**Butt hinge for heavy, busy doors**

**Who and why**
- Schools, hospitals and offices, where corridor doors swing all day. Plain hinges wear, the door sags and the latch misses.
- Contractors want one hinge for left- and right-hand doors, pin head up on both.

**Use**
- Doors up to 60 kg and 900 mm wide, on three hinges, the outer two 1,600 mm apart.
- Any one hinge must bear the whole door's weight if the others are fitted slack.
- 2,000,000 openings without added grease.
- Opens at least 180° from shut.
- Indoors, near wet mopping. Brushed silver look, to match the lever handles.

**Security and service**
- The pin must not creep up in use.
- Nobody outside a shut door may take the pin out.
- A fitter can take the door off with hand tools and use the hinge again.

**Must fit**
- Standard mortises (ANSI A156.7): each leaf 114.3 mm high, +0/-0.38; open width 114.3 ±0.38 mm; leaf thickness 4.57 ±0.13 mm.
- Shut leaves 1.6 ±0.3 mm apart.
- Four 12-24 or No. 12 flat-head screws (82°) a leaf: two 12.9 mm from the ends and 25.4 mm from the outer edge, two 41.5 mm from the ends and 9.5 mm from the outer edge.
- Barrel no more than 21 mm across at any point, to clear the door trim.

**Business**
- 500,000 a year.
- Factory cost of $5.00 or less, without screws.

**Our shop**
- We are a pressed-metal hardware maker.
- No foundry and no welding line.
- Our press tools can't bend strip to an inside radius smaller than its thickness.

**Design reasoning**

**What the door does to one hinge**

A 60 kg door weighs 589 N, and one hinge may have to carry all of it. The weight hangs 450 mm from the pins, so the top hinge is pulled sideways with 589 × 450 / 1,600 = 166 N and the bottom one is pushed as hard. I design for 670 N along the pin and 190 N across it, which leaves about 14% in hand.

The mortise fixes the leaf's outline, thickness and screw holes. I cut the leaf 114.1 mm high, near the middle of its tolerance, because a leaf cut at 114.3 would be too tall once plated. The holes keep their places from the nominal height.

**A barrel from the leaf's own strip**

With no welding, the barrel has to come from the leaf itself. Milling it from bar would waste most of the bar, so I curl tabs of the strip round the pin. The tightest curl that our tools allow has a 4.57 mm inside radius, and that makes the barrel 18.28 mm across. A swage beside the curl sets each leaf's face 0.8 mm off the pin's axis, for the 1.6 mm gap.

Three knuckles would be cheaper than five, but they leave only one bearing under the door. Five put two there. If those share evenly, each ball carries half the load, and by the cube law for rolling bearings lasts about eight times as long. So the frame leaf gets three knuckles and the door leaf two. The end and door knuckles are 16.5 mm long, the centre one 19.3 mm, with 7.2 mm between neighbours for a bearing.

Two bearings would do for one hand of door. With the pin head up on the other hand, the leaves change roles and the weight lands on the other two joints. All four joints therefore get a bearing.

Stainless leaves would need no plating. But the two leaves hold nearly half a kilogram of steel, and at perhaps $2 a kilogram extra, stainless would take about a fifth of the cost aim. I choose low-carbon DC01 with nickel and satin chromium.

**A bearing that fits the barrel**

A standard-series thrust bearing for a 10 mm shaft is 24 mm across, over the 21 mm limit. I make the races and buy the balls. Fourteen 3 mm balls on a 14.3 mm circle sit 3.18 mm apart; fifteen would need 3 mm and have only 2.97. There is no cage. At 670 N on one bearing, each ball carries 670 / 14 = 48 N.

The races are 100Cr6, cold formed with their tracks, hardened, and ground on bore and seat. A 0.4 mm stainless shell, 18.8 mm across, keeps races, balls and grease together. It is 6.7 mm high and the bearing 7.05, so the races take the weight and the shell none. The shell leaves its races 0.1 mm of slack. A bearing that hangs open is then 7.15 mm high and still enters its 7.2 mm joint.

**Where the pin slides**

I clamp the pin to the frame leaf, so that it slides only in the door knuckles. Those two get bought sintered bronze sleeves, 3/8 x 7/16 x 7/8 in, and the frame leaf's reamed bores hold the pin directly. That saves three sleeves. Each sleeve stands 2.9 mm out of both ends of its knuckle, and those ends carry the bearings.

The pin is 9.425 mm in 9.525 mm bores. If one door knuckle takes all 190 N at the middle of the 30.9 mm between frame knuckles, the moment is 190 × 30.9 / 4 = 1,470 N mm. That is 18 MPa in the shank, and would be only 33 MPa at the deepest groove (7.7 mm).

**Keeping the pin in, and letting the fitter take it out**

A riveted pin would never come out, but then the door comes off only by the screws of a leaf. A set screw alone lets the pin climb if it works loose. A snap ring alone yields to a hammer, for a thief as well as a fitter. I use both.

The ring rides in a groove near the pin's head and opens into a flare at the lower end of the top knuckle. A square step there would hold it for good; the flare is 14° off the axis, so a tap from below squeezes the ring shut again.

The M3 dog-point screw sits in the centre knuckle and enters a second groove. On the barrel's back it could be reached from outside. I place it 24° above the frame leaf's face, where the edge of the shut door leaf covers its socket. An M4 there would leave about 0.2 mm of wall beside the curl's seam at the bore; the M3 leaves 0.7 mm.

A button closes the barrel's lower end. Its 5 mm hole lets a nail reach the pin.

**Making it at half a million a year**

The leaves run through a progressive die: pierce, notch, swage, curl, cut off. Knuckle ends, bores and countersinks are cut afterwards, because a curl alone is neither round nor square enough for a pin and bearings. The 8 mm holes keep a 2.7 mm land under their countersinks. The pin and the bottom button are cold headed from C10C wire; the pin's grooves are turned, so that no lip rises beside them. The shell is drawn from strip and the ring wound from wire. Leaves, pin and button are plated before assembly, since plating solution trapped in a barrel would rust it. Balls, sleeves and set screw are bought.

**Order of assembly**

1. Lay a race, grease, balls and the second race in each shell, and roll the rim over.
2. Press a sleeve through each door knuckle from the leaf's ends, against a spacer.
3. Press a bearing onto each sleeve end until its race seats on the knuckle, with a sizing mandrel in the sleeve.
4. Mesh the leaves. Each door knuckle with its bearings hanging open is at most 30.8 mm long and enters a 30.9 mm gap.
5. Spring the ring into its groove, and push the pin in from above until the ring opens.
6. Drive in the bottom button.
7. Open the hinge and tighten the set screw.

**Check against the brief**

- *Mortise and screws:* met. The leaves are 114.1 mm high, 114.3 mm wide when open and 4.57 mm thick; the gap is 1.6 mm and the holes lie on the template.
- *Barrel:* met, 18.8 mm over the shells.
- *Load:* met by calculation. With all 670 N on one knuckle, its neck sees 670 × 10.3 / (4.57 × 16.5² / 6) = 33 MPa, or 67 MPa with 190 N pulling square to the leaf as well. With all 190 N on one door knuckle, the curl's 3.58 mm wall sees about 43 MPa (190 × 7.35 / (16.5 × 3.58² / 6), plus 3 direct). DC01 yields at 140 MPa or more. By the ISO 76 formula, one bearing takes about 62 × 14 × 3² = 7,800 N before its tracks dent.
- *Either hand:* met, through the four bearings.
- *Opening:* met. Off the door, the leaves pass flat by about 120° before they touch.
- *2,000,000 openings:* to be tested.
- *Pin creep:* to be tested. The ring alone resists lightly, by my estimate about 10 N when oiled.
- *Pin safe from outside:* not met. The screw is out of reach with the door shut, but its 2 mm dog shears at roughly 2.7 kN. About 5 J through the bottom hole cuts it, and one good hammer blow brings more. The pin must be riveted over at the bottom in place of the button, without using up the end play or leaving bare steel to the mop water. How many blows the rivet survives is to be tested.
- *Taking the door off:* met with a screwdriver, by the screws of one leaf; the riveted hinge stays whole and can be used again.
- *Wet mopping and look:* the satin chromium gives the look; corrosion is to be tested. The bearings have no rubber seal, and the bores are masked from the plating, so both depend on grease.
- *$5.00:* not costed. Low-carbon leaves, headed pins, two sleeves instead of five and races made in-house serve it.

Some trade-offs remain. End play is 0.3 mm as drawn, but I estimate 0.03 to 0.57 mm when all tolerances add up; at the tight end the bearings must be held closed to enter their gaps. Running play depends on the sizing mandrel, since pressing closes the sleeves. The two inner bearings have to come in from the side, which makes that step slower.

Open points:
- The model that follows still has the loose pin and the button with its hole. The riveted pin has to be drawn and tried before release.

design.py (build123d, millimetres) builds the pieces and their assembly, and ends with product, the parts list, where each made piece names the folder of its shop programs. Its other words: bodies: what moves as one, the first standing still; joins: how the copies of a body hold; joints: a tree, each at 0 in the pose drawn; holds_by: the pair that keeps a setting, or hand, or load; flexible: thin and springy; stops: copies that meet at the end of a range; order: each copy with the way it comes from, and how far; show: about six seconds of the product at work; stands: false if it is held, hung or bolted down; mounted: what a wall, door or bench holds; set: formed after fitting; in_place: wound, tied or threaded where it sits; carries: the load of its use; yearly: how many are made in a year; spec: the ratings, loads, sizes and flows of such a product.

FILE: design.py
"""Heavy-weight five-knuckle butt hinge with four ball bearings, its pin held by a snap ring and a set screw."""
from math import asin, atan2, cos, degrees, hypot, isclose, radians, sin, sqrt, tan

from build123d import *


# Leaves: the pin lies along y, the plate points to +x and its face looks up
SIZE = 114.3  # the template's height and open width
HEIGHT = 114.1  # the middle of +0/-0.38 on the size, so that a plated leaf enters its mortise
WIDTH = SIZE / 2  # pin to outer edge
THICK = 4.57
FACE = 0.8  # face below the pin: half the gap of the closed leaves
CORNER_R = 1.6
CURL_R = THICK
BARREL_R = CURL_R + THICK
CURL_END = 4  # degrees below level, where the curl closes on the swage
SWAGE_R = 6
SWAGE_ANGLE = 27
SWAGE_SIN, SWAGE_COS = sin(radians(SWAGE_ANGLE)), cos(radians(SWAGE_ANGLE))
SWAGE_FLAT = (CURL_R * SWAGE_COS - FACE - (SWAGE_R + THICK) * (1 - SWAGE_COS)) / SWAGE_SIN
SWAGE_X = (CURL_R + SWAGE_R + THICK) * SWAGE_SIN + SWAGE_FLAT * SWAGE_COS
CURL_ANGLE = 270 + SWAGE_ANGLE + CURL_END
EDGE_X = 9.8  # inner edge, beside the other leaf's knuckles
RELIEF_X = 10.3  # inner edge, beside the bearings
RELIEF_W = 8
RELIEF_R = 0.5
KNUCKLE = 16.5
KNUCKLE_R = 0.3  # the edges beside the bearings, broken in the tumbler
JOINT = 7.2  # room for a bearing between two knuckles
CENTRE_KNUCKLE = HEIGHT - 4 * (KNUCKLE + JOINT)
END_Y = (HEIGHT - KNUCKLE) / 2  # middle of an end knuckle
DOOR_Y = END_Y - KNUCKLE - JOINT  # middle of a door knuckle
FRAME_KNUCKLES = [(-END_Y, KNUCKLE), (0, CENTRE_KNUCKLE), (END_Y, KNUCKLE)]
DOOR_KNUCKLES = [(-DOOR_Y, KNUCKLE), (DOOR_Y, KNUCKLE)]
BORE = 3 / 8 * IN  # H7 in the frame leaf, which bears the pin in all three knuckles
DOOR_BORE = 7 / 16 * IN  # H7, for the sleeves
MOUTH = 0.5  # 45 degrees, where the sleeves and the tip are pressed in
FLARE = 0.6  # at both ends of the top knuckle
FLARE_ANGLE = 14  # from the axis, so that the snap ring cams shut even when dry
FLARE_L = FLARE / tan(radians(FLARE_ANGLE))

# ANSI A156.7 template, for 12-24 or No. 12 flat-head screws
HOLES = [(WIDTH - inset, side * (SIZE / 2 - end)) for inset, end in ((25.4, 12.9), (9.5, 41.5)) for side in (-1, 1)]
HOLE_D = 8
SINK_D = 11.2
SINK_ANGLE = 82

# Thrust bearings; the grease that they are packed with is not drawn
END_PLAY = 0.15  # at each joint
BEARING_H = JOINT - END_PLAY
SHELL_D = 18.8  # follows the barrel
SHELL_H = 6.7  # lower than the races, so that it carries no weight
SHELL_T = 0.4
SHELL_R = 1
SHELL_HOLE = 15.8
SHELL_PLAY = 0.1  # along the pin; under the end play, so that a hanging bearing still enters its joint
BALL_D = 3
BALLS = 14
TRACK_D = 14.3
TRACK_R = 0.52 * BALL_D  # coined and barrel-polished
TRACK_DEPTH = 0.6
RACE_D = 17.5
RACE_H = (BEARING_H - BALL_D) / 2 + TRACK_DEPTH
RACE_R = 0.6
SEAT_D = 15.2  # stands out of the shell and bears on the knuckle
SEAT_H = (BEARING_H - SHELL_H + SHELL_PLAY) / 2 + SHELL_T
SEAT_RAMP = 30  # leads the seat onto the knuckle as the leaves are meshed
CHAMFER = 0.3  # lead-ins

# Sintered bronze bush 3/8 x 7/16 x 7/8 in: one runs through each door knuckle, and carries a bearing on each end
SLEEVE_D = DOOR_BORE + 0.03  # s7, a press fit in knuckle and races
SLEEVE_L = 7 / 8 * IN  # pressed in from the leaf's ends against a spacer, so that both ends stand out alike
EDGE_BREAK = 0.2  # on the sleeves, and on the groove that passes through one

# Pin and bottom tip: z = 0 under the button
BUTTON_D = 18  # follows the barrel
BUTTON_H = 3.4
BUTTON_R = 0.4
PIN_PLAY = 0.1  # before plating
PIN_D = BORE - PIN_PLAY
PIN_L = 107.3
TAIL_D = 7  # tapered, to find the bores
TAIL_L = 3
STEM_D = BORE + 0.08  # knurled, driven into the bottom knuckle
STEM_L = 6
LEAD_L = 1  # on the stem
KNOCK_OUT_D = 5

# Snap ring, open against the flare under the top knuckle
RING_WIRE = 0.6
RING_D = 9.3  # through the wire's middle, which stays inside the groove
RING_FREE_D = 9.5
RING_ARC = 325
RING_AT = KNUCKLE - FLARE_L + (RING_D - BORE + RING_WIRE / cos(radians(FLARE_ANGLE))) / 2 / tan(radians(FLARE_ANGLE))
RING_GROOVE_D = 8.2  # swallows the ring on its way through the bore
RING_GROOVE_W = 0.8  # the ring bears on its lower flank

# Dog-point set screw ISO 4028 M3x5, tightened to 0.3 N m, in the centre knuckle
SCREW_ANGLE = 24  # above the frame leaf's face: clear of the seam, and covered by the door leaf when the door is shut
SCREW_D = 3
SCREW_PITCH = 0.5
SCREW_L = 5
DOG_D = 2
DOG_L = 1
KEY = 1.5  # across the socket's flats
LOCK_GROOVE_D = 7.7
LOCK_GROOVE_W = 3
SCREW_WAY = Vector(1, 0, 0).rotate(Axis.Y, -SCREW_ANGLE)
GROOVES = [(RING_AT - (RING_GROOVE_W - RING_WIRE) / 2, RING_GROOVE_D, RING_GROOVE_W),
           (HEIGHT / 2, LOCK_GROOVE_D, LOCK_GROOVE_W)]  # from the button

DROOP = degrees(asin(SHELL_D / 2 / hypot(WIDTH, FACE + THICK)) - atan2(FACE + THICK, WIDTH))
SHUT = 180 + 2 * DROOP + 2 * degrees(atan2(FACE, WIDTH))  # the outer edges meet
EDGE_BACK = FACE + THICK + SWAGE_R - sqrt(SWAGE_R ** 2 - (SWAGE_X - EDGE_X) ** 2)  # the inner edge's lower corner, below the pin
FOLDED_BACK = 2 * DROOP - 180 + 2 * degrees(atan2(EDGE_BACK, EDGE_X))  # the inner edges meet the swages

UP = (Align.CENTER, Align.CENTER, Align.MIN)
DOWN = (Align.CENTER, Align.CENTER, Align.MAX)


def seats(knuckles):
    """The knuckle ends that bear on a race: their y, and the way that they look."""
    ends = [(y + way * length / 2, way) for y, length in knuckles for way in (-1, 1)]
    return [(y, way) for y, way in ends if abs(y) < END_Y]


def leaf(knuckles, bore):
    """Plate, swage and curl in one thickness, notched between the knuckles."""
    with BuildPart() as part:
        with BuildSketch(Plane.XZ):
            with BuildLine():
                flat = Line((WIDTH, -FACE - THICK / 2), (SWAGE_X, -FACE - THICK / 2))
                swage = JernArc(flat @ 1, flat % 1, SWAGE_R + THICK / 2, SWAGE_ANGLE)
                slope = Line(swage @ 1, swage @ 1 + (swage % 1) * SWAGE_FLAT)
                JernArc(slope @ 1, slope % 1, CURL_R + THICK / 2, -CURL_ANGLE)
            trace(line_width=THICK)
        extrude(amount=HEIGHT / 2, both=True)
        fillet(part.edges().filter_by(Axis.Z).group_by(Axis.X)[-1], CORNER_R)
        with BuildSketch():  # room for the other leaf's knuckles and for the bearings
            Rectangle(2 * EDGE_X, HEIGHT)
            for y, length in knuckles:
                with Locations((0, y)):
                    Rectangle(2 * EDGE_X, length, mode=Mode.SUBTRACT)
            with Locations(*[(0, y + way * RELIEF_W / 2) for y, way in seats(knuckles)]):
                RectangleRounded(2 * RELIEF_X, RELIEF_W, RELIEF_R)
        extrude(amount=2 * BARREL_R, both=True, mode=Mode.SUBTRACT)
        rims = part.edges().filter_by(GeomType.CIRCLE).filter_by(lambda e: isclose(e.radius, BARREL_R))
        fillet(rims.filter_by_position(Axis.Y, -END_Y, END_Y), KNUCKLE_R)
        with Locations(Plane.XZ):
            Hole(bore / 2, HEIGHT)
        with Locations(*[(x, y, -FACE) for x, y in HOLES]):
            CounterSinkHole(HOLE_D / 2, SINK_D / 2, counter_sink_angle=SINK_ANGLE)
    return part.part


def into(y, way):
    """The plane of a knuckle's end that looks that way, with its z into the bore."""
    return Plane((0, y, 0), z_dir=(0, -way, 0))


def make_door_leaf():
    with BuildPart() as part:
        add(leaf(DOOR_KNUCKLES, DOOR_BORE))
        with Locations(*[into(way * (DOOR_Y + KNUCKLE / 2), way) for way in (-1, 1)]):
            Cone(DOOR_BORE / 2 + MOUTH, DOOR_BORE / 2, MOUTH, align=UP, mode=Mode.SUBTRACT)
    return part.part


def make_frame_leaf():
    with BuildPart() as part:
        add(leaf(FRAME_KNUCKLES, BORE))
        with Locations(*[into(END_Y + way * KNUCKLE / 2, way) for way in (-1, 1)]):
            Cone(BORE / 2 + FLARE, BORE / 2, FLARE_L, align=UP, mode=Mode.SUBTRACT)
        with Locations(into(-HEIGHT / 2, -1)):
            Cone(BORE / 2 + MOUTH, BORE / 2, MOUTH, align=UP, mode=Mode.SUBTRACT)
        with Locations(Plane((0, 0, 0), z_dir=SCREW_WAY)):
            Cylinder(SCREW_D / 2, 2 * BARREL_R, align=UP, mode=Mode.SUBTRACT)  # tapped M3
    return part.part


def make_race(stock=0):
    """The seat lies on z = 0, the ball track looks up; stock is left on bore and seat for grinding."""
    ramp = (CHAMFER + stock) / tan(radians(SEAT_RAMP))
    with BuildPart() as part:
        with BuildSketch(Plane.XZ) as section:
            Polygon((DOOR_BORE / 2 - stock, -stock), (SEAT_D / 2 - ramp, -stock), (SEAT_D / 2, CHAMFER), (SEAT_D / 2, SEAT_H),
                    (RACE_D / 2, SEAT_H), (RACE_D / 2, RACE_H), (DOOR_BORE / 2 - stock, RACE_H), align=None)
            fillet(section.vertices().group_by(Axis.X)[-1].sort_by(Axis.Y)[0], RACE_R)
            chamfer(section.vertices().group_by(Axis.X)[0].sort_by(Axis.Y)[0], CHAMFER + 2 * stock)
            with Locations((TRACK_D / 2, RACE_H - TRACK_DEPTH + TRACK_R)):
                Circle(TRACK_R, mode=Mode.SUBTRACT)
        revolve(axis=Axis.Z)
    return part.part


def make_shell():
    """A drawn cup with its rim rolled in; z = 0 is its middle."""
    with BuildPart() as part:
        Cylinder(SHELL_D / 2, SHELL_H)
        fillet(part.edges().filter_by(GeomType.CIRCLE), SHELL_R)
        offset(amount=-SHELL_T, mode=Mode.SUBTRACT)
        Hole(SHELL_HOLE / 2)
    return part.part


def make_ball():
    with BuildPart() as part:
        Sphere(BALL_D / 2)
    return part.part


def make_sleeve():
    with BuildPart() as part:
        Cylinder(SLEEVE_D / 2, SLEEVE_L)
        Hole(BORE / 2)
        chamfer(part.edges().filter_by(GeomType.CIRCLE), EDGE_BREAK)
    return part.part


def make_pin(grooved=True):
    with BuildPart() as part:
        with BuildSketch(Plane.XZ) as section:
            Polygon((0, BUTTON_H), (0, -PIN_L), (TAIL_D / 2, -PIN_L), (PIN_D / 2, TAIL_L - PIN_L), (PIN_D / 2, 0),
                    (BUTTON_D / 2, 0), (BUTTON_D / 2, BUTTON_H), align=None)
            fillet(section.vertices().filter_by(lambda v: v.X > 0 and (v.Y >= 0 or v.X < PIN_D / 2)), BUTTON_R)
            if grooved:
                for at, d, w in GROOVES:
                    with Locations((d / 2, -at)):
                        Rectangle(PIN_D, w, align=(Align.MIN, Align.CENTER), mode=Mode.SUBTRACT)
                lock = section.vertices().filter_by(lambda v: abs(v.Y + HEIGHT / 2) < LOCK_GROOVE_W)
                chamfer(lock.group_by(Axis.X)[-1], EDGE_BREAK)
        revolve(axis=Axis.Z)
    return part.part


def make_tip():
    with BuildPart() as part:
        with BuildSketch(Plane.XZ) as section:
            Polygon((KNOCK_OUT_D / 2, BUTTON_H), (KNOCK_OUT_D / 2, -STEM_L), (STEM_D / 2 - CHAMFER, -STEM_L),
                    (STEM_D / 2, LEAD_L - STEM_L), (STEM_D / 2, 0), (BUTTON_D / 2, 0), (BUTTON_D / 2, BUTTON_H), align=None)
            corners = section.vertices().filter_by(lambda v: v.X > BORE / 2 and 0 <= v.Y)
            fillet(corners, BUTTON_R)
        revolve(axis=Axis.Z)
    return part.part


def make_snap_ring():
    with BuildPart() as part:
        Torus(RING_D / 2, RING_WIRE / 2, major_angle=RING_ARC)
    return part.part


def make_set_screw():
    with BuildPart() as part:
        Cylinder(SCREW_D / 2, SCREW_L - DOG_L, align=DOWN)
        chamfer(part.edges().filter_by(GeomType.CIRCLE), CHAMFER)
        Cylinder(DOG_D / 2, SCREW_L, align=DOWN)
        with BuildSketch():
            RegularPolygon(KEY / 2, 6, major_radius=False)
        extrude(amount=-KEY, mode=Mode.SUBTRACT)
    return part.part


AXIS = Location((0, 0, SHELL_D / 2))
BEARINGS = seats(DOOR_KNUCKLES)


def on_axis(y, way=1):
    """A place on the pin's axis, with the piece's z toward the pin's head (1) or the tip (-1)."""
    return AXIS * Location((0, y, 0), (-90 * way, 0, 0))


if __name__ == "__main__":
    race, shell, ball, sleeve = make_race(), make_shell(), make_ball(), make_sleeve()
    middles = [on_axis(y + way * BEARING_H / 2, way) for y, way in BEARINGS]
    assembly = Compound(children=[
        AXIS * Rot(0, DROOP, 0) * make_frame_leaf(),  # Frame leaf-1
        AXIS * Rot(0, 0, 180) * Rot(0, DROOP, 0) * make_door_leaf(),  # Door leaf-1
        *[on_axis(y) * sleeve for y, length in DOOR_KNUCKLES],  # Sleeve
        *[on_axis(y, way) * race for y, way in BEARINGS],  # Race
        *[on_axis(y + way * BEARING_H, -way) * race for y, way in BEARINGS],  # Race
        *[middle * place * ball for middle in middles for place in PolarLocations(TRACK_D / 2, BALLS)],  # Ball
        *[middle * shell for middle in middles],  # Shell
        on_axis(HEIGHT / 2) * make_pin(),  # Pin-1
        on_axis(HEIGHT / 2 - RING_AT) * make_snap_ring(),  # Snap ring-1
        on_axis(-HEIGHT / 2, -1) * make_tip(),  # Tip-1
        AXIS * Rot(0, 90 + DROOP - SCREW_ANGLE, 0) * Pos(0, 0, LOCK_GROOVE_D / 2 + SCREW_L) * make_set_screw(),  # Set screw-1
    ])


def bearing_steps(n, way):
    """Bearing n is filled through the open rim of its shell and rolled shut."""
    top = {"from": [0, way, 0], "travel": 12}
    balls = [f"Ball-{(n - 1) * BALLS + k + 1}" for k in range(BALLS)]
    return {"group": f"bearing {n}", "steps": [
        {"put": [f"Shell-{n}"]},
        {"put": [f"Race-{n}"], **top},
        {"put": balls[::2], **top},
        {"put": balls[1::2], **top},
        {"put": [f"Race-{n + len(BEARINGS)}"], **top}]}


NUMBERED = [(n, way) for n, (y, way) in enumerate(BEARINGS, 1)]
SATIN = "brushed steel"  # satin chromium on nickel, over a brushed grain
product = {
    "name": "Ball bearing butt hinge",
    "yearly": 500000,
    "pieces": {
        "Frame leaf": {"folder": "frame_leaf", "material": "steel DC01", "finish": SATIN,
                       "threads": [{"male": False, "d": SCREW_D, "pitch": SCREW_PITCH,
                                    "from": list(SCREW_WAY * BARREL_R), "to": list(SCREW_WAY * BORE / 2)}]},
        "Door leaf": {"folder": "door_leaf", "material": "steel DC01", "finish": SATIN},
        "Pin": {"folder": "pin", "material": "cold-heading steel C10C", "finish": SATIN},
        "Tip": {"folder": "tip", "material": "cold-heading steel C10C", "finish": SATIN},
        "Race": {"folder": "race", "material": "bearing steel 100Cr6", "finish": "steel"},
        "Shell": {"folder": "shell", "material": "stainless steel 304", "finish": "polished stainless steel", "set": True},
        "Snap ring": {"folder": "snap_ring", "material": "spring steel", "finish": "steel, oiled", "flexible": True},
        "Ball": {"bought": f"BALL {BALL_D}"},
        "Sleeve": {"bought": "sintered bronze bush 3/8 x 7/16 x 7/8 in", "material": "sintered bronze", "finish": "bronze", "grams": 3.8},
        "Set screw": {"bought": f"dog-point set screw ISO 4028 M{SCREW_D}x{SCREW_L}, 45H, with locking patch",
                      "material": "hardened alloy steel", "finish": "zinc steel", "grams": 0.2,
                      "threads": [{"male": True, "d": SCREW_D, "pitch": SCREW_PITCH, "from": [0, 0, 0], "to": [0, 0, DOG_L - SCREW_L]}]}},
    "bodies": {  # the balls roll round at half the door's speed and the shells float on their races
        "frame": ["Frame leaf-1"],
        "door": ["Door leaf-1", "Sleeve-1", "Sleeve-2"] + [f"{piece}-{n}" for piece in ("Race", "Shell") for n, way in NUMBERED]},
    "joins": [
        *[[f"Sleeve-{n}", "Door leaf-1", "press"] for n in (1, 2)],
        *[[f"Race-{n}", f"Sleeve-{(n + 1) // 2}", "press"] for n, way in NUMBERED],
        ["Tip-1", "Frame leaf-1", "press"],
        ["Snap ring-1", "Pin-1", "snap"],
        ["Snap ring-1", "Frame leaf-1", "snap"]],
    "joints": [{"name": "swing", "type": "hinge", "on": "frame", "moves": "door", "at": list(AXIS.position),
                "axis": [0, 1, 0], "range": [FOLDED_BACK, SHUT], "holds_by": "hand"}],  # off the door; a door uses 180 degrees
    "stops": [{"joint": "swing", "at": end, "between": ["Door leaf-1", "Frame leaf-1"]} for end in (FOLDED_BACK, SHUT)],
    "order": [
        *[bearing_steps(n, way) for n, way in NUMBERED],
        {"group": "door leaf", "steps": [
            {"put": ["Door leaf-1"]},
            *[{"put": [f"Sleeve-{n}"], "from": [0, way, 0], "travel": 50} for n, way in ((1, -1), (2, 1))],
            *[{"put": [f"@bearing {n}"], "path": [[0, way * 5, 0], [25, 0, 0]]} for n, way in NUMBERED]]},
        {"group": "pin", "steps": [{"put": ["Pin-1"]}, {"put": ["Snap ring-1"], "in_place": "opened"}]},  # sprung open over the tail
        {"put": ["Frame leaf-1"]},
        {"put": ["@door leaf"], "from": [-1, 0, 0], "travel": 30},
        {"put": ["@pin"], "from": [0, 1, 0], "travel": HEIGHT},
        {"put": ["Tip-1"], "from": [0, -1, 0], "travel": 15},
        {"put": ["Set screw-1"], "from": list(SCREW_WAY.rotate(Axis.Y, DROOP)), "travel": 10}],
    "show": [{"move": {"swing": 180 + 2 * DROOP}, "seconds": 2.5}, {"move": {"swing": 90 + 2 * DROOP}, "seconds": 1.5},
             {"move": {"swing": 0}, "seconds": 2}],
    "stands": False,
    "mounted": ["Frame leaf-1"],
    "carries": [{"on": ["Door leaf-1"], "newtons": 670, "way": [0, -1, 0]}],
    "spec": {"size": [2 * WIDTH, HEIGHT + 2 * BUTTON_H, SHELL_D], "grams": 600,
             "loads": [{"on": "Door leaf-1", "newtons": 190, "way": [-1, 0, 0]}]},
}
